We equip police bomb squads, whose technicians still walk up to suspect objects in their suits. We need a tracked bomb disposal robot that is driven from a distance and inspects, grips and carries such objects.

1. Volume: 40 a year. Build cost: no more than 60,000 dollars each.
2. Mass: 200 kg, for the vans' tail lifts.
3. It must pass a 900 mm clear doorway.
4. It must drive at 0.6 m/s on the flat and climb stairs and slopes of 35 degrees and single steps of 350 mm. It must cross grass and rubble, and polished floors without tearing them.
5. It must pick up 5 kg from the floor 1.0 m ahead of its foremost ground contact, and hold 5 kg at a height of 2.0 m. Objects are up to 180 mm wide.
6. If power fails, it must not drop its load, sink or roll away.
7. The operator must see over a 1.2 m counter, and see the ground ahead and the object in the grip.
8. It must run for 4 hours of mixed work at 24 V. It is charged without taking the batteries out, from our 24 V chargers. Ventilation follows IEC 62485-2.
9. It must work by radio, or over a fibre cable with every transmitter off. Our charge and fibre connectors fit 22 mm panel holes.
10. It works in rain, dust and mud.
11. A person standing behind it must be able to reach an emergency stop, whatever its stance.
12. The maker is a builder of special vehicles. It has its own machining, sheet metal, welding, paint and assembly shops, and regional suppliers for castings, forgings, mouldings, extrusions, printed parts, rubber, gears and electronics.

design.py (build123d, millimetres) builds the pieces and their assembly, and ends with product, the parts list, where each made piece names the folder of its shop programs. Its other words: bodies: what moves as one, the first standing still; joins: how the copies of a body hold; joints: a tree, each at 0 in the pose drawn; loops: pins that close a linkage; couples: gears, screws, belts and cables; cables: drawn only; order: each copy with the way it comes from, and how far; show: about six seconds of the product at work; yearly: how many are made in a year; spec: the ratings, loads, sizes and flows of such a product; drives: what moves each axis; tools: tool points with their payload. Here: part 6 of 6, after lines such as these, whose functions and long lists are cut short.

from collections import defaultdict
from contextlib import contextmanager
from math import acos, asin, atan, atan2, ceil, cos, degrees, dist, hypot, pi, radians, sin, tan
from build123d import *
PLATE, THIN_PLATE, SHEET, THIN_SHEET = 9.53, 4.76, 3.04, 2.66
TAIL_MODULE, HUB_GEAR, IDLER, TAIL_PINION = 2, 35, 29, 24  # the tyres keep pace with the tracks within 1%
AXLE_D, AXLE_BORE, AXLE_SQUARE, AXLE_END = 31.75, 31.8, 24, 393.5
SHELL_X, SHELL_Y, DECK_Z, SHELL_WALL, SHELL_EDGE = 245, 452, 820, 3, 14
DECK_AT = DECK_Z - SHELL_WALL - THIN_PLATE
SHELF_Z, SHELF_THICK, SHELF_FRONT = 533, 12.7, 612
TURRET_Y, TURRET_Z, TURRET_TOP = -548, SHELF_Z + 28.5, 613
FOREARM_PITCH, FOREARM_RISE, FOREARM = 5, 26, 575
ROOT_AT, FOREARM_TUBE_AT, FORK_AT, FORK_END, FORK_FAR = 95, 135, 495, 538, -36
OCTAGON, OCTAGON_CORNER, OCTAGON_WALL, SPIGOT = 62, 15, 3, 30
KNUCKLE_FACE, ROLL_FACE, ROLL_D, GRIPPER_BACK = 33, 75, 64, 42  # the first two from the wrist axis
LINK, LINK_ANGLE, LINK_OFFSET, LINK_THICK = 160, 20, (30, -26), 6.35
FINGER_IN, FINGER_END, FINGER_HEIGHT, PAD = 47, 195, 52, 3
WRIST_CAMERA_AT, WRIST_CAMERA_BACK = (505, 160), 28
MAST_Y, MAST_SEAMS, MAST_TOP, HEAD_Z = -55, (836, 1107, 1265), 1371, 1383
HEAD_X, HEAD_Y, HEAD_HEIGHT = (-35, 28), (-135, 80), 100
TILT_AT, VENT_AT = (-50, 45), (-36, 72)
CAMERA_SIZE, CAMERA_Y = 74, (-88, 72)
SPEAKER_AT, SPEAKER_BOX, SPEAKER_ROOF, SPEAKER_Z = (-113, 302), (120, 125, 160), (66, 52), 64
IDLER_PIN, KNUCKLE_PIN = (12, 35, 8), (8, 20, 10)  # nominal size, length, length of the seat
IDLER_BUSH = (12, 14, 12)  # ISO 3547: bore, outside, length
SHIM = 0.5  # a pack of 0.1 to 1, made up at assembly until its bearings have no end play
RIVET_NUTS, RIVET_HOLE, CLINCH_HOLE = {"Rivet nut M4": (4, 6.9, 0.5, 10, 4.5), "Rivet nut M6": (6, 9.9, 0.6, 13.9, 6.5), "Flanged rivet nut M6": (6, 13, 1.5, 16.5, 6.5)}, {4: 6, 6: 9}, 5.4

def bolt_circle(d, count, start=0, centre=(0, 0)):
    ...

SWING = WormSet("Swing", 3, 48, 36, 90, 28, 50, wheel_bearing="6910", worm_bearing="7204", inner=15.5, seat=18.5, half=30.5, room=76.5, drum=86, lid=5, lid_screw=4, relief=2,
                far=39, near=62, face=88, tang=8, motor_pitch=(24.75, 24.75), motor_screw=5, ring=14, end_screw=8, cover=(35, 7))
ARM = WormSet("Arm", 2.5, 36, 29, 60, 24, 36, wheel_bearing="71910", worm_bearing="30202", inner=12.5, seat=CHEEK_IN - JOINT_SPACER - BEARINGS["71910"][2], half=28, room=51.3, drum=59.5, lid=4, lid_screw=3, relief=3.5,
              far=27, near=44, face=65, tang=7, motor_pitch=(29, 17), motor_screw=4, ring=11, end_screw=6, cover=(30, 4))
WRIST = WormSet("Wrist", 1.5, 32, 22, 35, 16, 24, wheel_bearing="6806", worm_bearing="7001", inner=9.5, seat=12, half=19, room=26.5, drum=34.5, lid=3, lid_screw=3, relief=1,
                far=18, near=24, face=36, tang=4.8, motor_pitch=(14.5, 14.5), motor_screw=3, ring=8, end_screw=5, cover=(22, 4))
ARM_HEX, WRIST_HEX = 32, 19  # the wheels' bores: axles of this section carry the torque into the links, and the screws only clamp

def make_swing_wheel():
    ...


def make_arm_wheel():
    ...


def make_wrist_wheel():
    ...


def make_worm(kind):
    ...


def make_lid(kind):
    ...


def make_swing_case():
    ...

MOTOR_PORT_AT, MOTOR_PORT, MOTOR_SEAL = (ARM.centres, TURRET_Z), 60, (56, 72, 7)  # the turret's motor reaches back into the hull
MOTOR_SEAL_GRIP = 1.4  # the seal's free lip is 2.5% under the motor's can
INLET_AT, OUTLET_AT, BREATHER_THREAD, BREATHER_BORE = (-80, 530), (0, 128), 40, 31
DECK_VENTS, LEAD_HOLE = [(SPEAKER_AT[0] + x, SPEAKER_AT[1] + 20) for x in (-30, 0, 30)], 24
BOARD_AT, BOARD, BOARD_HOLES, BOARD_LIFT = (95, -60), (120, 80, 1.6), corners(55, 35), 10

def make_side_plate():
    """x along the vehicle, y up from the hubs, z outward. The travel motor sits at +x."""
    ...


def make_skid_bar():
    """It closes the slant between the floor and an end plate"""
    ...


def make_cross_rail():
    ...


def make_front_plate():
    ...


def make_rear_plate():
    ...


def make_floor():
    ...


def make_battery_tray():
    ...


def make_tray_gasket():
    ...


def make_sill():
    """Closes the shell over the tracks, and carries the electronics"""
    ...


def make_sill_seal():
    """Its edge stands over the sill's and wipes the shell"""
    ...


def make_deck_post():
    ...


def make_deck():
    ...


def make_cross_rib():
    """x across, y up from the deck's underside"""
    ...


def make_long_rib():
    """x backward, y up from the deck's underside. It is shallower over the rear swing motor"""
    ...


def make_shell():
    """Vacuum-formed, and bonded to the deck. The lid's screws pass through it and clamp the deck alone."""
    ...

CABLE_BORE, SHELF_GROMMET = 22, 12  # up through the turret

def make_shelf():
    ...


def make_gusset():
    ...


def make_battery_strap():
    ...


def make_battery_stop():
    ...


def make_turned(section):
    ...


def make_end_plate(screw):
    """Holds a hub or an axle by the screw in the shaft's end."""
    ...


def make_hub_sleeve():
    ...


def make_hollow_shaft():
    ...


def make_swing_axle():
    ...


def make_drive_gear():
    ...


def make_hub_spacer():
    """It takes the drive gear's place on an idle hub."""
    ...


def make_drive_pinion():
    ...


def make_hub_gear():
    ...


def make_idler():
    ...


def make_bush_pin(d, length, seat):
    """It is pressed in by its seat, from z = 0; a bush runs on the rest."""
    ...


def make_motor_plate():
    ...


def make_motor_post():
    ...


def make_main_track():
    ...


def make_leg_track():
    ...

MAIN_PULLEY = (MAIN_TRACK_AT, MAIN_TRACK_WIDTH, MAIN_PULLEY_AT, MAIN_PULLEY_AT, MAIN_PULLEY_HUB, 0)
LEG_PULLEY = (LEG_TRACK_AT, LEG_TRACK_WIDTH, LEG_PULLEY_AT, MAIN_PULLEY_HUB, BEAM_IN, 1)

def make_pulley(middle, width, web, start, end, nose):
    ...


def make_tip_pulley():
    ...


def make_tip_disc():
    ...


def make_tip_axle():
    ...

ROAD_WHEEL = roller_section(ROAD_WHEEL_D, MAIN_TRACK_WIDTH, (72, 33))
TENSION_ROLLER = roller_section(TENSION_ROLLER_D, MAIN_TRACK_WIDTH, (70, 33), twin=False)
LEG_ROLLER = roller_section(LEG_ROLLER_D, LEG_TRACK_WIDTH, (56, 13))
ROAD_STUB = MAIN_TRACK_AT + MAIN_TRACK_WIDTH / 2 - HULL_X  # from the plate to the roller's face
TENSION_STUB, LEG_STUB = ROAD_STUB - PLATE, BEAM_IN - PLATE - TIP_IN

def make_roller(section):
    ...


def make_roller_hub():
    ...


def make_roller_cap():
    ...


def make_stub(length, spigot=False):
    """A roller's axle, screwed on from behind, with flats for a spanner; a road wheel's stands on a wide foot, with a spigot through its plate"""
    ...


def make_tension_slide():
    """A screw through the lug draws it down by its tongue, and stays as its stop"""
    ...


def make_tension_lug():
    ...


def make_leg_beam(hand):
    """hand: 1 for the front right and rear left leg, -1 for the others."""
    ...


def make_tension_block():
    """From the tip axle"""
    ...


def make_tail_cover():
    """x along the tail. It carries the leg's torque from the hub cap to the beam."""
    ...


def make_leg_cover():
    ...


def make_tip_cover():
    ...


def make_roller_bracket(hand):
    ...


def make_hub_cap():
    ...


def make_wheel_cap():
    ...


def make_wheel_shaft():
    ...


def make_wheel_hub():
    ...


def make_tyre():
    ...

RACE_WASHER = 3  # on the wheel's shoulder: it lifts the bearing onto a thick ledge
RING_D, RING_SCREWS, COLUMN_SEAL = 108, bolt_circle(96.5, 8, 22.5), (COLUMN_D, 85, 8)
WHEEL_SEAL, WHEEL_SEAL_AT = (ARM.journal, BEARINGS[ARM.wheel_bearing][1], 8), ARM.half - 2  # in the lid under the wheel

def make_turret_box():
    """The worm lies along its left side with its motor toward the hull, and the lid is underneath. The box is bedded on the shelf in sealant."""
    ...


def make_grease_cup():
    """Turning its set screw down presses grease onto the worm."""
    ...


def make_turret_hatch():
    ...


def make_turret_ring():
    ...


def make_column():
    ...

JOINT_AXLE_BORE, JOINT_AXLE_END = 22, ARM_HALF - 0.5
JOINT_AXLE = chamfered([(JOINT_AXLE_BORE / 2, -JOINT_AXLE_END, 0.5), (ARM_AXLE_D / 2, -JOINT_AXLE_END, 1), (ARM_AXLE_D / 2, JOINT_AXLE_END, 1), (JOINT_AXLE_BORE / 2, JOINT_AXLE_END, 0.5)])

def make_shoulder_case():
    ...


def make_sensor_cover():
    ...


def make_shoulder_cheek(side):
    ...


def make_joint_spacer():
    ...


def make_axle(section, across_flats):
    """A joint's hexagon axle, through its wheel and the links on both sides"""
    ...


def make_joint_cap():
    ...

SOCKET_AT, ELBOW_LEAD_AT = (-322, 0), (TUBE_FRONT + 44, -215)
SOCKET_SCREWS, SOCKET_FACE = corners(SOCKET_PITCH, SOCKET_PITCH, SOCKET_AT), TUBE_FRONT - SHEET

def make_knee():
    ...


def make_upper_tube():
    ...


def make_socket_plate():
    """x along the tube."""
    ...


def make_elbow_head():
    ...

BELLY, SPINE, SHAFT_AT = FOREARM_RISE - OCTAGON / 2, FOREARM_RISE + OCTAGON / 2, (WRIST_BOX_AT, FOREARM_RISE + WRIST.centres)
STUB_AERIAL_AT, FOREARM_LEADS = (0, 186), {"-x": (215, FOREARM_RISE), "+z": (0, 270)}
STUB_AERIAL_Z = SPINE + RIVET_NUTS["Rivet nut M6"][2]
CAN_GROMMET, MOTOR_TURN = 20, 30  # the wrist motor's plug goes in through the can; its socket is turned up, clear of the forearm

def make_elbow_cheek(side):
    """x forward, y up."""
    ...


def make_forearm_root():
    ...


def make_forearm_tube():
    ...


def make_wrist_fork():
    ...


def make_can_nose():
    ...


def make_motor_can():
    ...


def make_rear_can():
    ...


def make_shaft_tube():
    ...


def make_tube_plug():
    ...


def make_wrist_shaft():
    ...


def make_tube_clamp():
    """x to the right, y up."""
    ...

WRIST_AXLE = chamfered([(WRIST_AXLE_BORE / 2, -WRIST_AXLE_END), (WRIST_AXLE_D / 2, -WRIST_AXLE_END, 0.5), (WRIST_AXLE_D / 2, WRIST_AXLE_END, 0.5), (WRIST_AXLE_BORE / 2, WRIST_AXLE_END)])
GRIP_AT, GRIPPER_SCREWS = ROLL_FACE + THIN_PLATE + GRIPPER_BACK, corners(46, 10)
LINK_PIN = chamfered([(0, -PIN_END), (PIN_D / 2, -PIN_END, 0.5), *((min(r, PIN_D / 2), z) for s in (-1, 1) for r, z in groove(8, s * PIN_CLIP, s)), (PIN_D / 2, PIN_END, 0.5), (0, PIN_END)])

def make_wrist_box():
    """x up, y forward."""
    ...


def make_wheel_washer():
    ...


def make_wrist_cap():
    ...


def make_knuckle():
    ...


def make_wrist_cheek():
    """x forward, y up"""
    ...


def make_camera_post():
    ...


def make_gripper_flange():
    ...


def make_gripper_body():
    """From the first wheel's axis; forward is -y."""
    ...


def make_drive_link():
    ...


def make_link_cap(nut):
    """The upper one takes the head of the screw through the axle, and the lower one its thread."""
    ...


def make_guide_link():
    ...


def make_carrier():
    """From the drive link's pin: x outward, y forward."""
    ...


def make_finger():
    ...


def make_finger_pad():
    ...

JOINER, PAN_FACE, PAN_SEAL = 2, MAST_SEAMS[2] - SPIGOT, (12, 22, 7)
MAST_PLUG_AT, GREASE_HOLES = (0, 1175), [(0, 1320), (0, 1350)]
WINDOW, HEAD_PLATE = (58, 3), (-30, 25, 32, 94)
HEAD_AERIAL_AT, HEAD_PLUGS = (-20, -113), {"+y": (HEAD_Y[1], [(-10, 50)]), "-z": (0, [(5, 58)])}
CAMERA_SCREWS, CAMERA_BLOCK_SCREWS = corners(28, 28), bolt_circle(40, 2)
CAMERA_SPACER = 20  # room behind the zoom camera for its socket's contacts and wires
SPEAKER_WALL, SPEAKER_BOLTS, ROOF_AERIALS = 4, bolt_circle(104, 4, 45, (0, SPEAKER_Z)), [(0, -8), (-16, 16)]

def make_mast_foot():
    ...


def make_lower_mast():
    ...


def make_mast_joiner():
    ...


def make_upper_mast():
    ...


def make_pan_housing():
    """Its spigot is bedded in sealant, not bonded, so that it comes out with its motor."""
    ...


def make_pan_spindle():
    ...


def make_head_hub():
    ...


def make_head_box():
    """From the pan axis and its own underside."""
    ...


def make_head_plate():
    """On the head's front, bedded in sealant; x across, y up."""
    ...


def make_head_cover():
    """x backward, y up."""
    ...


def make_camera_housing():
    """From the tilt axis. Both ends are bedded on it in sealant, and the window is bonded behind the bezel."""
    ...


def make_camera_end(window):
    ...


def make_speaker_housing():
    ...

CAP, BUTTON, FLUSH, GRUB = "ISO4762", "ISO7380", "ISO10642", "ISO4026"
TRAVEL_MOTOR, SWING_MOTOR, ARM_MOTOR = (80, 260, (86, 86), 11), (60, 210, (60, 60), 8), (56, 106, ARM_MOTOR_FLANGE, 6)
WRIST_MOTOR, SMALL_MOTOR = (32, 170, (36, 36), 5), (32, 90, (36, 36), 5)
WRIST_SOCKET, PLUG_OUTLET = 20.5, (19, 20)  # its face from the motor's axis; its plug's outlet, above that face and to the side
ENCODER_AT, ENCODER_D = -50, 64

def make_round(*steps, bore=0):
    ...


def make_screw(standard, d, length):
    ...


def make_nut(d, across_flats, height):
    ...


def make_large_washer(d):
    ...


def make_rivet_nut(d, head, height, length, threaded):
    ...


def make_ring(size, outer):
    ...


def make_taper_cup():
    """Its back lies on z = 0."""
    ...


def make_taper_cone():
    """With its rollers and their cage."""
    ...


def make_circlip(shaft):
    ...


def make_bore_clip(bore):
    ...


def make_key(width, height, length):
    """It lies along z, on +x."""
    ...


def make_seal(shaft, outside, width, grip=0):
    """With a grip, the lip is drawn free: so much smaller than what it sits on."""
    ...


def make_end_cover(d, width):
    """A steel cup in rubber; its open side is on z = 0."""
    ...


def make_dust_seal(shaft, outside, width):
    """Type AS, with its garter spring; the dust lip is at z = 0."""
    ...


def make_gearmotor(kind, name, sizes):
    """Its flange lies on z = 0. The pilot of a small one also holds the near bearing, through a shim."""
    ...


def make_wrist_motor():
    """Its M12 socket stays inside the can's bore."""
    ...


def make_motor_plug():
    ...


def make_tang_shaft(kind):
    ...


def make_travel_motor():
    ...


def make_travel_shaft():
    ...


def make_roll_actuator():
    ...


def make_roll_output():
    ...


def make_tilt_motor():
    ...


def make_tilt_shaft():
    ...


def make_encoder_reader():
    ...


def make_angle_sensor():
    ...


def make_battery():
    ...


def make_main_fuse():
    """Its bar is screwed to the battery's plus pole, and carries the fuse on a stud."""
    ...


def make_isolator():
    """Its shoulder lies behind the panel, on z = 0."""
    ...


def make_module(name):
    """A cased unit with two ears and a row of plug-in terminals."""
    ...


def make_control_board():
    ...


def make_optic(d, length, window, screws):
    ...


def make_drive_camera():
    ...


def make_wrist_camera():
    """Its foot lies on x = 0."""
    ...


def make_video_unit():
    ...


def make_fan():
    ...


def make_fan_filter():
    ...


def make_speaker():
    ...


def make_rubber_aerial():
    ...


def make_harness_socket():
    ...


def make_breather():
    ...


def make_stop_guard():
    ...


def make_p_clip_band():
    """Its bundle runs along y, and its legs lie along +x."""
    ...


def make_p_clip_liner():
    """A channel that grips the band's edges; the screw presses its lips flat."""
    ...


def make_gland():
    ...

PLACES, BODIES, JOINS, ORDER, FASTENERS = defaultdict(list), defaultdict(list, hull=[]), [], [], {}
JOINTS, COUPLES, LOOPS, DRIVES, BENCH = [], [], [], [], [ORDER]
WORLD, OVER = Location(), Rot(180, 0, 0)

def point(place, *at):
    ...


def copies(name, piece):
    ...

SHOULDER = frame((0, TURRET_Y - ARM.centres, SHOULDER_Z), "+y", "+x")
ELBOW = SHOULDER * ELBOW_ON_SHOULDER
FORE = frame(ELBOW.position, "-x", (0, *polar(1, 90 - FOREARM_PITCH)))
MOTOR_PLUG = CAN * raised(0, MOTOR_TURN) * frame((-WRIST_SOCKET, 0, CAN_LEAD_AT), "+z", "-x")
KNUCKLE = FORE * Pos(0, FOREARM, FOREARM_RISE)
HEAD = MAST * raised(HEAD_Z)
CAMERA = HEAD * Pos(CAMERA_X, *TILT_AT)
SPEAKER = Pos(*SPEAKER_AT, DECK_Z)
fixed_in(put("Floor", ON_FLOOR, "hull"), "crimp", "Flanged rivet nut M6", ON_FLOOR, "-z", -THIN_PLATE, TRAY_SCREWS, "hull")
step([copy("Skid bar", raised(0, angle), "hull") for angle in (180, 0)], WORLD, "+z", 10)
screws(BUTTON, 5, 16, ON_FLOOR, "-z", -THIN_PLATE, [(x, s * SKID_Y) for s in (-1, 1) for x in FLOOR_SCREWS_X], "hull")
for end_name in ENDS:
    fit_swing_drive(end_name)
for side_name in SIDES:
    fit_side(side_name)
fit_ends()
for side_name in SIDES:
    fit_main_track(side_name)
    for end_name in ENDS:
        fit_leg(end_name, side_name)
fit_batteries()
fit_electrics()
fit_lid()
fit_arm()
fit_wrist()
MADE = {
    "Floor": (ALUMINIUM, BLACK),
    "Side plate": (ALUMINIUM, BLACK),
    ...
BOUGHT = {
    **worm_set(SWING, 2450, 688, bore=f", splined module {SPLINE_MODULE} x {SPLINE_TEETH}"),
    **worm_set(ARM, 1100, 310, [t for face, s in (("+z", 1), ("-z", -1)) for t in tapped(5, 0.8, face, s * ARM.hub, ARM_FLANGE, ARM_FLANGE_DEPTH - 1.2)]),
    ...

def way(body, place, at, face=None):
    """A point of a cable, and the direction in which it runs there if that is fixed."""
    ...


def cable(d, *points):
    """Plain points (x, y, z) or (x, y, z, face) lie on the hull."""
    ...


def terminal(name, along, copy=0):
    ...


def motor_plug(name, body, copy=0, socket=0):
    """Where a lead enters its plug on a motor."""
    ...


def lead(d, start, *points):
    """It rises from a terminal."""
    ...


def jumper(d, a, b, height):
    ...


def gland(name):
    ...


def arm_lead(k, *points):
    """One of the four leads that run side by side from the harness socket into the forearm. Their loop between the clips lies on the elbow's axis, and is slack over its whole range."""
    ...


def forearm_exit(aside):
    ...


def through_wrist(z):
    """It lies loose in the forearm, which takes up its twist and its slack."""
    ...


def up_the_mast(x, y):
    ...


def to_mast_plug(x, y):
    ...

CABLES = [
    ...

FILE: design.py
    *(lead(3, terminal("Radio", 10 * k - 8), (105 + 8 * k, 200, 762), (40, 330 + 8 * k, 756), (-80, 325, 764), *((DECK_VENTS[1][0] + 8 * k - 4, DECK_VENTS[1][1] - 3, z, "+z") for z in (DECK_AT - 4, DECK_Z + 5)),
           way("hull", SPEAKER, (8 * k - 4, 15, SPEAKER_Z)), way("hull", SPEAKER, (*at, SPEAKER_BOX[2] + SPEAKER_ROOF[1] - 12), "+z")) for k, at in enumerate(ROOF_AERIALS)),
    # Mast and head
    lead(4, terminal("Arm drive", 48), (-70, -10, 770), (-50, 50, 770), (-5, 20, 755), *up_the_mast(0, -6), motor_plug("Pan", "hull")),
    lead(4, terminal("Converter", 0), (140, -10, 756), (110, -90, 754), (45, -80, 746), *to_mast_plug(5.5, 2)),
    lead(4, terminal("Arm drive", 36), (-82, -10, 778), (-50, 62, 778), (3, 25, 760), *to_mast_plug(-5.5, 2)),
    lead(4, terminal("Radio", 12), (150, 20, 764), (115, -100, 762), (40, -90, 754), *to_mast_plug(0, 6)),
    cable(8, (0, MAST_Y + OCTAGON / 2 + 36, MAST_PLUG_AT[1], "+y"), (0, 130, 1137), (0, 198, 1238), way("pan", HEAD, (-10, 205, -10)), way("pan", HEAD, (-10, HEAD_Y[1] + 36, 50), "-y")),
    cable(5, way("pan", HEAD, (5, 58, -36), "-z"), way("pan", HEAD, (15, 120, -100)), way("pan", HEAD, (50, 225, -60)), way("pan", HEAD, (70, 160, 32)), way("tilt", CAMERA, (0, CAMERA_Y[1] + 36, 0), "-y")),
    *(cable(3, way("pan", HEAD, (-10, HEAD_Y[1] - 4.5, 50), "-y"), *(way("pan", HEAD, at, *face) for at, *face in points)) for points in (
        [((-16, 20, 30),), ((-18, -70, 30), "-y"), ((-18, HEAD_Y[0] + 30, 30), "-y")], [((-16, 10, VENT_AT[1]),), ((-26, VENT_AT[0] + 20, VENT_AT[1]), "-y")])),
    cable(3, way("pan", HEAD, (-10, HEAD_Y[1] - 4.5, 50), "-y"), way("pan", HEAD, (-6, 50, 70)), way("pan", HEAD, (5, 26, 85), "-y"), motor_plug("Tilt", "pan")),
    cable(3, way("pan", HEAD, (5, 58, 4.5), "+z"), way("pan", HEAD, (-14, 30, 22)), way("pan", HEAD, (-22, -70, 38), "-y"), way("pan", HEAD, (-22, HEAD_Y[0] + 30, 38), "-y")),
    cable(3, *(way("tilt", CAMERA, (0, CAMERA_Y[1] - THIN_PLATE - gap, 0), "-y") for gap in (0, CAMERA_SPACER))),
    cable(2.5, way("pan", HEAD, (*HEAD_AERIAL_AT, 80), "+z"), way("pan", HEAD, (*HEAD_AERIAL_AT, HEAD_HEIGHT - 6), "+z")),
    # Turret and shoulder
    lead(8, terminal("Arm drive", 10), (30, -170, 750), (55, -235, 720), (60, -268, 640), (60, -285, 575), (60, -320, TURRET_Z, "-y"), motor_plug("Arm", "hull")),
    lead(8, terminal("Arm drive", -2), (25, -190, 760), (88, -268, 700), (95, -275, 570), (100, -360, 535), *gland("shoulder"), (105, -535, 497), (68, -585, 490), (18, -572, 484),
         (0, TURRET_Y, SHELF_Z - SHELF_THICK, "+z"), motor_plug("Arm", "turret", 1)),
    # The sensor's lead has a bight over the turret's roof, which pays out as it winds round the column
    lead(6, terminal("Arm drive", -14), (15, -200, 770), (90, -330, 720), (100, -395, 655), *gland("sensor"), (105, -505, 650), (75, -520, 680), way("turret", WORLD, (-20, -476, 652)), way("turret", WORLD, (-55, -478, 680)),
         way("turret", SHOULDER, (124, -28, -55)), *(way("turret", SHOULDER, (x, -8, -55), "-x") for x in (90, 16))),
    # The harness and the arm
    *(jumper(d, start, terminal("Harness block", along), height) for d, start, along, height in (
        (10, terminal("Arm drive", -28), 12, 760), (4, terminal("Converter", 7), 3, 760), (4, terminal("Radio", -26), -3, 765))),
    lead(12, terminal("Harness block", -13), (60, -215, 785), (135, -330, 720), (140, -385, 660), *gland("harness"), (135, -520, 632), way("turret", WORLD, (100, -620, 633)), way("turret", WORLD, (92, -690, 640)),
         way("turret", WORLD, (90, -640, 711)), way("turret", WORLD, (90, -615, 777)), way("upper arm", WORLD, (90, -653, 844)), way("upper arm", WORLD, (100, -625, 950)),
         way("upper arm", ELBOW, (SOCKET_FACE - 36, SOCKET_AT[0], 44), "-z")),
    cable(8, way("upper arm", ELBOW, (SOCKET_FACE + 9, SOCKET_AT[0], 0), "+x"), way("upper arm", ELBOW, (ARM.centres + 5, -275, -10)), motor_plug("Arm", "upper arm", 2)),
    arm_lead(0, *forearm_exit(2.2), way("forearm", FORE, (14, 245, SPINE + 27)), way("forearm", MOTOR_PLUG, (PLUG_OUTLET[1], 0, PLUG_OUTLET[0]), "-x")),
    arm_lead(1, *forearm_exit(-2.2), way("forearm", FORE, (-8, 340, SPINE + 45)), way("forearm", FORE, (-18, 420, 135)), way("forearm", FORE, (FORK_FAR - PLATE + 26, WRIST_CAMERA_AT[0] - WRIST_CAMERA_BACK, WRIST_CAMERA_AT[1]), "+y")),
    arm_lead(2, *through_wrist(-9), motor_plug("Roll", "knuckle")),
    arm_lead(3, *through_wrist(0), way("knuckle", KNUCKLE, (0, KNUCKLE_FACE, 0), "+y"), way("gripper", KNUCKLE, (0, ROLL_FACE + 3, 0), "+y"), *(way("gripper", KNUCKLE, (0, GRIP_AT + y, z), *face) for y, z, *face in (
        (-34.5, -15, "-z"), (-16, -36, "+y"), (WRIST.face, -44, "+y"))), motor_plug("Grip", "gripper")),
    cable(2.5, way("forearm", FORE, (*STUB_AERIAL_AT, STUB_AERIAL_Z - 14.5), "-z"), way("forearm", FORE, (0, 225, FOREARM_RISE + 4), "+y"), *(way("forearm", FORE, (0, FOREARM_LEADS["+z"][1] + 3.5, SPINE + out), "+z") for out in (-7, 4)),
          way("forearm", FORE, (-8, 344, SPINE + 43)), way("forearm", FORE, (-18, 423, 132)), way("forearm", FORE, (FORK_FAR - PLATE + 26, WRIST_CAMERA_AT[0] - WRIST_CAMERA_BACK, WRIST_CAMERA_AT[1] - 8), "+y")),
]

if __name__ == "__main__":
    assembly = Compound(children=[
        *copies("Floor", make_floor()),  # Floor
        *copies("Side plate", make_side_plate()),  # Side plate
        *copies("Front plate", make_front_plate()),  # Front plate
        *copies("Rear plate", make_rear_plate()),  # Rear plate
        *copies("Skid bar", make_skid_bar()),  # Skid bar
        *copies("Cross rail", make_cross_rail()),  # Cross rail
        *copies("Battery tray", make_battery_tray()),  # Battery tray
        *copies("Tray gasket", make_tray_gasket()),  # Tray gasket
        *copies("Sill", make_sill()),  # Sill
        *copies("Sill seal", make_sill_seal()),  # Sill seal
        *copies("Deck post", make_deck_post()),  # Deck post
        *copies("Deck", make_deck()),  # Deck
        *copies("Cross rib", make_cross_rib()),  # Cross rib
        *copies("Long rib", make_long_rib()),  # Long rib
        *copies("Shell", make_shell()),  # Shell
        *copies("Shelf", make_shelf()),  # Shelf
        *copies("Gusset", make_gusset()),  # Gusset
        *copies("Battery strap", make_battery_strap()),  # Battery strap
        *copies("Battery stop", make_battery_stop()),  # Battery stop
        *copies("Swing case", make_swing_case()),  # Swing case
        *copies("Swing case lid", make_lid(SWING)),  # Swing case lid
        *copies("Swing worm wheel", make_swing_wheel()),  # Swing worm wheel
        *copies("Swing worm", make_worm(SWING)),  # Swing worm
        *copies("Swing axle", make_swing_axle()),  # Swing axle
        *copies("Hub sleeve", make_hub_sleeve()),  # Hub sleeve
        *copies("Hollow shaft", make_hollow_shaft()),  # Hollow shaft
        *copies("Hub spacer", make_hub_spacer()),  # Hub spacer
        *copies("Drive gear", make_drive_gear()),  # Drive gear
        *copies("Drive pinion", make_drive_pinion()),  # Drive pinion
        *copies("Motor plate", make_motor_plate()),  # Motor plate
        *copies("Motor post", make_motor_post()),  # Motor post
        *copies("Main pulley", make_pulley(*MAIN_PULLEY)),  # Main pulley
        *copies("Leg pulley", make_pulley(*LEG_PULLEY)),  # Leg pulley
        *copies("Main track", make_main_track()),  # Main track
        *copies("Leg track", make_leg_track()),  # Leg track
        *copies("Road wheel", make_roller(ROAD_WHEEL)),  # Road wheel
        *copies("Tension roller", make_roller(TENSION_ROLLER)),  # Tension roller
        *copies("Leg roller", make_roller(LEG_ROLLER)),  # Leg roller
        *copies("Roller hub", make_roller_hub()),  # Roller hub
        *copies("Roller cap", make_roller_cap()),  # Roller cap
        *copies("Road wheel stub", make_stub(ROAD_STUB, spigot=True)),  # Road wheel stub
        *copies("Tension stub", make_stub(TENSION_STUB)),  # Tension stub
        *copies("Leg roller stub", make_stub(LEG_STUB)),  # Leg roller stub
        *copies("Tension slide", make_tension_slide()),  # Tension slide
        *copies("Tension lug", make_tension_lug()),  # Tension lug
        *copies("Leg beam A", make_leg_beam(1)),  # Leg beam A
        *copies("Leg beam B", make_leg_beam(-1)),  # Leg beam B
        *copies("Tail cover", make_tail_cover()),  # Tail cover
        *copies("Leg cover", make_leg_cover()),  # Leg cover
        *copies("Tip cover", make_tip_cover()),  # Tip cover
        *copies("Roller bracket A", make_roller_bracket(1)),  # Roller bracket A
        *copies("Roller bracket B", make_roller_bracket(-1)),  # Roller bracket B
        *copies("Hub cap", make_hub_cap()),  # Hub cap
        *copies("Axle end plate", make_end_plate(10)),  # Axle end plate
        *copies("Wheel end plate", make_end_plate(6)),  # Wheel end plate
        *copies("Hub gear", make_hub_gear()),  # Hub gear
        *copies("Idler", make_idler()),  # Idler
        *copies("Idler pin", make_bush_pin(*IDLER_PIN)),  # Idler pin
        *copies("Wheel shaft", make_wheel_shaft()),  # Wheel shaft
        *copies("Wheel cap", make_wheel_cap()),  # Wheel cap
        *copies("Wheel hub", make_wheel_hub()),  # Wheel hub
        *copies("Tyre", make_tyre()),  # Tyre
        *copies("Tip pulley", make_tip_pulley()),  # Tip pulley
        *copies("Tip disc", make_tip_disc()),  # Tip disc
        *copies("Tip axle", make_tip_axle()),  # Tip axle
        *copies("Tension block", make_tension_block()),  # Tension block
        *copies("Turret box", make_turret_box()),  # Turret box
        *copies("Turret hatch", make_turret_hatch()),  # Turret hatch
        *copies("Grease cup", make_grease_cup()),  # Grease cup
        *copies("Turret ring", make_turret_ring()),  # Turret ring
        *copies("Column", make_column()),  # Column
        *copies("Arm worm wheel", make_arm_wheel()),  # Arm worm wheel
        *copies("Arm worm", make_worm(ARM)),  # Arm worm
        *copies("Arm case lid", make_lid(ARM)),  # Arm case lid
        *copies("Shoulder case", make_shoulder_case()),  # Shoulder case
        *copies("Sensor cover", make_sensor_cover()),  # Sensor cover
        *copies("Shoulder cheek A", make_shoulder_cheek(1)),  # Shoulder cheek A
        *copies("Shoulder cheek B", make_shoulder_cheek(-1)),  # Shoulder cheek B
        *copies("Joint spacer", make_joint_spacer()),  # Joint spacer
        *copies("Joint axle", make_axle(JOINT_AXLE, ARM_HEX)),  # Joint axle
        *copies("Joint cap", make_joint_cap()),  # Joint cap
        *copies("Knee", make_knee()),  # Knee
        *copies("Upper tube", make_upper_tube()),  # Upper tube
        *copies("Socket plate", make_socket_plate()),  # Socket plate
        *copies("Elbow head", make_elbow_head()),  # Elbow head
        *copies("Elbow cheek A", make_elbow_cheek(1)),  # Elbow cheek A
        *copies("Elbow cheek B", make_elbow_cheek(-1)),  # Elbow cheek B
        *copies("Forearm root", make_forearm_root()),  # Forearm root
        *copies("Forearm tube", make_forearm_tube()),  # Forearm tube
        *copies("Wrist fork", make_wrist_fork()),  # Wrist fork
        *copies("Can nose", make_can_nose()),  # Can nose
        *copies("Motor can", make_motor_can()),  # Motor can
        *copies("Rear can", make_rear_can()),  # Rear can
        *copies("Shaft tube", make_shaft_tube()),  # Shaft tube
        *copies("Tube plug", make_tube_plug()),  # Tube plug
        *copies("Wrist shaft", make_wrist_shaft()),  # Wrist shaft
        *copies("Tube clamp", make_tube_clamp()),  # Tube clamp
        *copies("Wrist box", make_wrist_box()),  # Wrist box
        *copies("Wrist worm wheel", make_wrist_wheel()),  # Wrist worm wheel
        *copies("Wrist worm", make_worm(WRIST)),  # Wrist worm
        *copies("Wrist case lid", make_lid(WRIST)),  # Wrist case lid
        *copies("Wheel washer", make_wheel_washer()),  # Wheel washer
        *copies("Wrist axle", make_axle(WRIST_AXLE, WRIST_HEX)),  # Wrist axle
        *copies("Wrist cap", make_wrist_cap()),  # Wrist cap
        *copies("Knuckle", make_knuckle()),  # Knuckle
        *copies("Knuckle pin", make_bush_pin(*KNUCKLE_PIN)),  # Knuckle pin
        *copies("Wrist cheek", make_wrist_cheek()),  # Wrist cheek
        *copies("Camera post", make_camera_post()),  # Camera post
        *copies("Gripper flange", make_gripper_flange()),  # Gripper flange
        *copies("Gripper body", make_gripper_body()),  # Gripper body
        *copies("Drive link", make_drive_link()),  # Drive link
        *copies("Link cap", make_link_cap(False)),  # Link cap
        *copies("Link nut", make_link_cap(True)),  # Link nut
        *copies("Guide link", make_guide_link()),  # Guide link
        *copies("Link pin", make_turned(LINK_PIN)),  # Link pin
        *copies("Carrier", make_carrier()),  # Carrier
        *copies("Finger", make_finger()),  # Finger
        *copies("Finger pad", make_finger_pad()),  # Finger pad
        *copies("Mast foot", make_mast_foot()),  # Mast foot
        *copies("Lower mast", make_lower_mast()),  # Lower mast
        *copies("Mast joiner", make_mast_joiner()),  # Mast joiner
        *copies("Upper mast", make_upper_mast()),  # Upper mast
        *copies("Pan housing", make_pan_housing()),  # Pan housing
        *copies("Pan spindle", make_pan_spindle()),  # Pan spindle
        *copies("Head hub", make_head_hub()),  # Head hub
        *copies("Head box", make_head_box()),  # Head box
        *copies("Head plate", make_head_plate()),  # Head plate
        *copies("Head cover", make_head_cover()),  # Head cover
        *copies("Camera housing", make_camera_housing()),  # Camera housing
        *copies("Camera bezel", make_camera_end(True)),  # Camera bezel
        *copies("Camera back", make_camera_end(False)),  # Camera back
        *copies("Speaker housing", make_speaker_housing()),  # Speaker housing
        *copies("Control board", make_control_board()),  # Control board
        *copies("Travel gear motor", make_travel_motor()),  # Travel gear motor
        *copies("Travel gear motor shaft", make_travel_shaft()),  # Travel gear motor shaft
        *copies("Swing gear motor", make_gearmotor(SWING, "Swing", SWING_MOTOR)),  # Swing gear motor
        *copies("Swing gear motor shaft", make_tang_shaft(SWING)),  # Swing gear motor shaft
        *copies("Arm gear motor", make_gearmotor(ARM, "Arm", ARM_MOTOR)),  # Arm gear motor
        *copies("Arm gear motor shaft", make_tang_shaft(ARM)),  # Arm gear motor shaft
        *copies("Wrist gear motor", make_wrist_motor()),  # Wrist gear motor
        *copies("Wrist gear motor shaft", make_tang_shaft(WRIST)),  # Wrist gear motor shaft
        *copies("Grip gear motor", make_gearmotor(WRIST, "Grip", SMALL_MOTOR)),  # Grip gear motor
        *copies("Grip gear motor shaft", make_tang_shaft(WRIST)),  # Grip gear motor shaft
        *copies("Pan gear motor", make_gearmotor(WRIST, "Pan", SMALL_MOTOR)),  # Pan gear motor
        *copies("Pan gear motor shaft", make_tang_shaft(WRIST)),  # Pan gear motor shaft
        *copies("Tilt gear motor", make_tilt_motor()),  # Tilt gear motor
        *copies("Tilt gear motor shaft", make_tilt_shaft()),  # Tilt gear motor shaft
        *copies("Roll actuator", make_roll_actuator()),  # Roll actuator
        *copies("Roll actuator output", make_roll_output()),  # Roll actuator output
        *copies("Encoder ring", make_round((ENCODER_D, 0, 10), bore=AXLE_BORE)),  # Encoder ring
        *copies("Encoder reader", make_encoder_reader()),  # Encoder reader
        *copies("Angle sensor", make_angle_sensor()),  # Angle sensor
        *copies("Sensor magnet", make_round((12.9, 0, 9), (JOINT_AXLE_BORE - 0.1, 9, 15))),  # Sensor magnet
        *copies("Hub seal", make_seal(56, 72, 7)),  # Hub seal
        *copies("Column seal", make_seal(*COLUMN_SEAL)),  # Column seal
        *copies("Wheel seal", make_dust_seal(*WHEEL_SEAL)),  # Wheel seal
        *copies("Motor seal", make_seal(*MOTOR_SEAL, MOTOR_SEAL_GRIP)),  # Motor seal
        *copies("Pan seal", make_dust_seal(*PAN_SEAL)),  # Pan seal
        *copies("End cover 35", make_end_cover(*SWING.cover)),  # End cover 35
        *copies("End cover 30", make_end_cover(*ARM.cover)),  # End cover 30
        *copies("End cover 22", make_end_cover(*WRIST.cover)),  # End cover 22
        *copies("Idler bush", make_round((IDLER_BUSH[1] + 0.03, 0, IDLER_BUSH[2]), bore=IDLER_BUSH[0] + 0.02)),  # Idler bush
        *copies("Knuckle bush", make_round((12.03, 0, 8), bore=8.04)),  # Knuckle bush
        *copies("Race washer", make_round((62, 0, RACE_WASHER), bore=50.1)),  # Race washer
        *copies("Shim 72", make_round((71.9, 0, SHIM), bore=66)),  # Shim 72
        *copies("Shim 47", make_round((46.9, 0, SHIM), bore=37)),  # Shim 47
        *copies("Shim 42", make_round((41.9, 0, SHIM), bore=37)),  # Shim 42
        *copies("Shim 35", make_round((34.9, 0, SHIM), bore=28)),  # Shim 35
        *copies("Shim 28", make_round((27.9, 0, SHIM), bore=23)),  # Shim 28
        *copies("Axle shim", make_round((34, 0, SHIM), bore=30.06)),  # Axle shim
        *copies("Clinch nut M4", make_round((CLINCH_HOLE, -0.9, 0), (7.9, 0, 2), bore=4)),  # Clinch nut M4
        *copies("Aerial nut", make_nut(12, 18, 6)),  # Aerial nut
        *copies("Large washer M4", make_large_washer(4)),  # Large washer M4
        *copies("Large washer M5", make_large_washer(5)),  # Large washer M5
        *copies("Large washer M8", make_large_washer(8)),  # Large washer M8
        *copies("Large washer M10", make_large_washer(10)),  # Large washer M10
        *copies("Bonded seal", make_round((11, 0, 1), bore=6.7)),  # Bonded seal
        *copies("Insert M3", make_round((4, -4, 0), bore=3)),  # Insert M3
        *copies("Nut M6", make_nut(6, 10, 5.2)),  # Nut M6
        *copies("Washer M5", make_round((10, 0, 1), bore=5.3)),  # Washer M5
        *copies("Washer M8", make_round((16, 0, 1.6), bore=8.4)),  # Washer M8
        *copies("Large washer M6", make_large_washer(6)),  # Large washer M6
        *copies("Standoff", make_nut(3, 5.5, BOARD_LIFT)),  # Standoff
        *copies("Camera spacer", make_round((8, 0, CAMERA_SPACER), bore=4.3)),  # Camera spacer
        *copies("Battery", make_battery()),  # Battery
        *copies("Servo drive", make_module("Servo drive")),  # Servo drive
        *copies("Arm drive", make_module("Arm drive")),  # Arm drive
        *copies("Contactor", make_module("Contactor")),  # Contactor
        *copies("Main fuse", make_main_fuse()),  # Main fuse
        *copies("Battery plug", make_module("Battery plug")),  # Battery plug
        *copies("Branch fuses", make_module("Branch fuses")),  # Branch fuses
        *copies("Minus bar", make_module("Minus bar")),  # Minus bar
        *copies("Harness block", make_module("Harness block")),  # Harness block
        *copies("Fuse block", make_module("Fuse block")),  # Fuse block
        *copies("Converter", make_module("Converter")),  # Converter
        *copies("Radio", make_module("Radio")),  # Radio
        *copies("Video unit", make_video_unit()),  # Video unit
        *copies("Fan", make_fan()),  # Fan
        *copies("Fan filter", make_fan_filter()),  # Fan filter
        *copies("Lamp", make_optic(75, 70, 64, bolt_circle(50, 2))),  # Lamp
        *copies("Drive camera", make_drive_camera()),  # Drive camera
        *copies("Zoom camera", make_optic(56, 126, 44, CAMERA_BLOCK_SCREWS)),  # Zoom camera
        *copies("Camera window", make_round((WINDOW[0], 0, WINDOW[1]))),  # Camera window
        *copies("Wrist camera", make_wrist_camera()),  # Wrist camera
        *copies("Speaker", make_speaker()),  # Speaker
        *copies("Rod aerial", make_round((12, -15, 0), (36, 0, 41), (30, 41, 298), (46, 298, 382), (38, 382, 455))),  # Rod aerial
        *copies("Long whip aerial", make_round((6, -12, 0), (12, 0, 55), (3, 55, 545))),  # Long whip aerial
        *copies("Rubber aerial", make_rubber_aerial()),  # Rubber aerial
        *copies("Whip aerial", make_round((6, -6, 0), (9, 0, 22), (2.5, 22, 130))),  # Whip aerial
        *copies("Stub aerial", make_round((6, -14.5, 0), (11, 0, 78), (7, 78, 92))),  # Stub aerial
        *copies("Stop button", make_round((19, -45, -17), (22, -17, 0), (29.5, 0, 11), (20, 11, 20), (40, 20, 39))),  # Stop button
        *copies("Stop guard", make_stop_guard()),  # Stop guard
        *copies("Isolator", make_isolator()),  # Isolator
        *copies("Tether socket", make_round((19, -30, -17), (22, -17, 0), (30, 0, 4), (24, 4, 20))),  # Tether socket
        *copies("Charge socket", make_round((19, -30, -17), (22, -17, 0), (30, 0, 4), (24, 4, 20))),  # Charge socket
        *copies("Breather", make_breather()),  # Breather
        *copies("Breather nut", make_nut(BREATHER_THREAD, 46, 5)),  # Breather nut
        *copies("Panel nut", make_nut(22, 27, 4)),  # Panel nut
        *copies("Plug", make_round((12, -4.5, 0), (18, 0, 4), (15, 4, 18), (17, 18, 26), (12, 26, 36))),  # Plug
        *copies("Motor plug", make_motor_plug()),  # Motor plug
        *copies("Harness socket", make_harness_socket()),  # Harness socket
        *copies("Gland", make_gland()),  # Gland
        *copies("P-clip band", make_p_clip_band()),  # P-clip band
        *copies("P-clip liner", make_p_clip_liner()),  # P-clip liner
        *copies("Grommet", make_round((15.6, -5.2, -3.2), (14, -3.2, 0), (18, 0, 2), bore=10.5)),  # Grommet
        *copies("Shelf grommet", make_round((13.6, -5.2, -3.2), (SHELF_GROMMET, -3.2, 0), (17, 0, 2), bore=8.2)),  # Shelf grommet
        *copies("Can grommet", make_round((21.6, -6, -4.5), (CAN_GROMMET, -4.5, 0), (24, 0, 1.5), bore=15)),  # Can grommet
        *copies("Flange grommet", make_round((7.8, -6.1, -4.8), (7, -4.8, 0), (9.5, 0, 1.5), bore=5)),  # Flange grommet
        *copies("Bearing 6910 inner ring", make_ring("6910", outer=False)),  # Bearing 6910 inner ring
        *copies("Bearing 6910 outer ring", make_ring("6910", outer=True)),  # Bearing 6910 outer ring
        *copies("Bearing 6810 inner ring", make_ring("6810", outer=False)),  # Bearing 6810 inner ring
        *copies("Bearing 6810 outer ring", make_ring("6810", outer=True)),  # Bearing 6810 outer ring
        *copies("Bearing 6806 inner ring", make_ring("6806", outer=False)),  # Bearing 6806 inner ring
        *copies("Bearing 6806 outer ring", make_ring("6806", outer=True)),  # Bearing 6806 outer ring
        *copies("Bearing 6904 inner ring", make_ring("6904", outer=False)),  # Bearing 6904 inner ring
        *copies("Bearing 6204 inner ring", make_ring("6204", outer=False)),  # Bearing 6204 inner ring
        *copies("Bearing 6904 outer ring", make_ring("6904", outer=True)),  # Bearing 6904 outer ring
        *copies("Bearing 6204 outer ring", make_ring("6204", outer=True)),  # Bearing 6204 outer ring
        *copies("Bearing 6004 inner ring", make_ring("6004", outer=False)),  # Bearing 6004 inner ring
        *copies("Bearing 6004 outer ring", make_ring("6004", outer=True)),  # Bearing 6004 outer ring
        *copies("Bearing 3202 inner ring", make_ring("3202", outer=False)),  # Bearing 3202 inner ring
        *copies("Bearing 3202 outer ring", make_ring("3202", outer=True)),  # Bearing 3202 outer ring
        *copies("Bearing 71910 inner ring", make_ring("71910", outer=False)),  # Bearing 71910 inner ring
        *copies("Bearing 71910 outer ring", make_ring("71910", outer=True)),  # Bearing 71910 outer ring
        *copies("Bearing 7204 inner ring", make_ring("7204", outer=False)),  # Bearing 7204 inner ring
        *copies("Bearing 7204 outer ring", make_ring("7204", outer=True)),  # Bearing 7204 outer ring
        *copies("Bearing 30202 inner ring", make_taper_cone()),  # Bearing 30202 inner ring
        *copies("Bearing 30202 outer ring", make_taper_cup()),  # Bearing 30202 outer ring
        *copies("Bearing 7001 inner ring", make_ring("7001", outer=False)),  # Bearing 7001 inner ring
        *copies("Bearing 7001 outer ring", make_ring("7001", outer=True)),  # Bearing 7001 outer ring
        *copies("Bearing 5013 inner ring", make_ring("5013", outer=False)),  # Bearing 5013 inner ring
        *copies("Bearing 5013 outer ring", make_ring("5013", outer=True)),  # Bearing 5013 outer ring

        *copies("Rivet nut M4", make_rivet_nut(*RIVET_NUTS["Rivet nut M4"])),  # Rivet nut M4
        *copies("Rivet nut M6", make_rivet_nut(*RIVET_NUTS["Rivet nut M6"])),  # Rivet nut M6
        *copies("Flanged rivet nut M6", make_rivet_nut(*RIVET_NUTS["Flanged rivet nut M6"])),  # Flanged rivet nut M6
        *copies("Circlip 8 mm", make_circlip(8)),  # Circlip 8 mm
        *copies("Circlip 15 mm", make_circlip(15)),  # Circlip 15 mm
        *copies("Circlip 20 mm", make_circlip(20)),  # Circlip 20 mm
        *copies("Circlip 50 mm", make_circlip(50)),  # Circlip 50 mm
        *copies("Bore circlip 35 mm", make_bore_clip(35)),  # Bore circlip 35 mm
        *copies("Bore circlip 47 mm", make_bore_clip(47)),  # Bore circlip 47 mm
        *copies("Key 14x9x80", make_key(14, 9, 80)),  # Key 14x9x80
        *copies("Key 6x6x28", make_key(6, 6, 28)),  # Key 6x6x28
        *copies("Key 6x6x40", make_key(6, 6, 40)),  # Key 6x6x40
        *copies("Countersunk screw M3x10", make_screw(FLUSH, 3, 10)),  # Countersunk screw M3x10
        *copies("Countersunk screw M4x8", make_screw(FLUSH, 4, 8)),  # Countersunk screw M4x8
        *copies("Countersunk screw M4x12", make_screw(FLUSH, 4, 12)),  # Countersunk screw M4x12
        *copies("Countersunk screw M4x16", make_screw(FLUSH, 4, 16)),  # Countersunk screw M4x16
        *copies("Countersunk screw M4x20", make_screw(FLUSH, 4, 20)),  # Countersunk screw M4x20
        *copies("Countersunk screw M5x20", make_screw(FLUSH, 5, 20)),  # Countersunk screw M5x20
        *copies("Countersunk screw M5x25", make_screw(FLUSH, 5, 25)),  # Countersunk screw M5x25
        *copies("Countersunk screw M6x20", make_screw(FLUSH, 6, 20)),  # Countersunk screw M6x20
        *copies("Countersunk screw M6x25", make_screw(FLUSH, 6, 25)),  # Countersunk screw M6x25
        *copies("Countersunk screw M6x30", make_screw(FLUSH, 6, 30)),  # Countersunk screw M6x30
        *copies("Countersunk screw M6x70", make_screw(FLUSH, 6, 70)),  # Countersunk screw M6x70
        *copies("Countersunk screw M8x25", make_screw(FLUSH, 8, 25)),  # Countersunk screw M8x25
        *copies("Set screw M4x6", make_screw(GRUB, 4, 6)),  # Set screw M4x6
        *copies("Set screw M4x10", make_screw(GRUB, 4, 10)),  # Set screw M4x10
        *copies("Set screw M10x10", make_screw(GRUB, 10, 10)),  # Set screw M10x10
        *copies("Cap screw M3x6", make_screw(CAP, 3, 6)),  # Cap screw M3x6
        *copies("Cap screw M3x10", make_screw(CAP, 3, 10)),  # Cap screw M3x10
        *copies("Cap screw M3x12", make_screw(CAP, 3, 12)),  # Cap screw M3x12
        *copies("Cap screw M3x25", make_screw(CAP, 3, 25)),  # Cap screw M3x25
        *copies("Cap screw M4x6", make_screw(CAP, 4, 6)),  # Cap screw M4x6
        *copies("Cap screw M4x10", make_screw(CAP, 4, 10)),  # Cap screw M4x10
        *copies("Cap screw M4x12", make_screw(CAP, 4, 12)),  # Cap screw M4x12
        *copies("Cap screw M4x14", make_screw(CAP, 4, 14)),  # Cap screw M4x14
        *copies("Cap screw M4x16", make_screw(CAP, 4, 16)),  # Cap screw M4x16
        *copies("Cap screw M4x25", make_screw(CAP, 4, 25)),  # Cap screw M4x25
        *copies("Cap screw M5x12", make_screw(CAP, 5, 12)),  # Cap screw M5x12
        *copies("Cap screw M5x20", make_screw(CAP, 5, 20)),  # Cap screw M5x20
        *copies("Cap screw M5x25", make_screw(CAP, 5, 25)),  # Cap screw M5x25
        *copies("Cap screw M5x35", make_screw(CAP, 5, 35)),  # Cap screw M5x35
        *copies("Cap screw M5x50", make_screw(CAP, 5, 50)),  # Cap screw M5x50
        *copies("Cap screw M5x60", make_screw(CAP, 5, 60)),  # Cap screw M5x60
        *copies("Cap screw M6x12", make_screw(CAP, 6, 12)),  # Cap screw M6x12
        *copies("Cap screw M6x14", make_screw(CAP, 6, 14)),  # Cap screw M6x14
        *copies("Cap screw M6x20", make_screw(CAP, 6, 20)),  # Cap screw M6x20
        *copies("Cap screw M6x25", make_screw(CAP, 6, 25)),  # Cap screw M6x25
        *copies("Cap screw M6x70", make_screw(CAP, 6, 70)),  # Cap screw M6x70
        *copies("Cap screw M8x20", make_screw(CAP, 8, 20)),  # Cap screw M8x20
        *copies("Cap screw M8x25", make_screw(CAP, 8, 25)),  # Cap screw M8x25
        *copies("Cap screw M8x30", make_screw(CAP, 8, 30)),  # Cap screw M8x30
        *copies("Cap screw M10x25", make_screw(CAP, 10, 25)),  # Cap screw M10x25
        *copies("Button screw M3x6", make_screw(BUTTON, 3, 6)),  # Button screw M3x6
        *copies("Button screw M3x8", make_screw(BUTTON, 3, 8)),  # Button screw M3x8
        *copies("Button screw M3x10", make_screw(BUTTON, 3, 10)),  # Button screw M3x10
        *copies("Button screw M3x12", make_screw(BUTTON, 3, 12)),  # Button screw M3x12
        *copies("Button screw M3x16", make_screw(BUTTON, 3, 16)),  # Button screw M3x16
        *copies("Button screw M4x10", make_screw(BUTTON, 4, 10)),  # Button screw M4x10
        *copies("Button screw M4x12", make_screw(BUTTON, 4, 12)),  # Button screw M4x12
        *copies("Button screw M4x35", make_screw(BUTTON, 4, 35)),  # Button screw M4x35
        *copies("Button screw M5x16", make_screw(BUTTON, 5, 16)),  # Button screw M5x16
        *copies("Button screw M5x25", make_screw(BUTTON, 5, 25)),  # Button screw M5x25
        *copies("Button screw M6x16", make_screw(BUTTON, 6, 16)),  # Button screw M6x16
        *copies("Button screw M6x25", make_screw(BUTTON, 6, 25)),  # Button screw M6x25
        *copies("Button screw M8x16", make_screw(BUTTON, 8, 16)),  # Button screw M8x16
    ])

CROUCH = round(2 * 360 / HUB_GEAR, 2)  # two teeth of the hub gear

product = {
    "name": "H tracked bomb disposal robot",
    "yearly": 40,
    "pieces": {name: {"folder": name.lower().replace(" ", "_"), "material": material, "finish": finish} for name, (material, finish) in MADE.items()} | BOUGHT,
    "bodies": dict(BODIES),
    "joins": JOINS,
    "joints": JOINTS,
    "couples": COUPLES,
    "loops": LOOPS,
    "drives": DRIVES,
    "tools": [{"on": "Gripper body-1", "at": point(KNUCKLE, 0, GRIP_AT + LINK * cos(radians(LINK_ANGLE)) + FINGER_END - 35, 0), "payload_kg": 5}],
    "cables": CABLES,
    "order": ORDER,
    "spec": {"grams": 200000, "volts": 24, "run_hours": 4},
    "show": [{"move": {"front legs": CROUCH, "rear legs": CROUCH, "pan": 45, "tilt": -25}, "seconds": 0.9},
             {"move": {"left track": 240, "right track": -240, "turret": 30, "pan": -25, "grip": -24}, "seconds": 1.2},
             {"move": {"shoulder": 95, "elbow": -50, "wrist": 35, "roll": 90}, "seconds": 1.6},
             {"move": {"grip": 10}, "seconds": 0.6},
             {"move": {name: 0 for name in ("shoulder", "elbow", "wrist", "roll", "turret")}, "seconds": 1.5},
             {"move": {name: 0 for name in ("pan", "tilt", "front legs", "rear legs")}, "seconds": 0.8}],
}
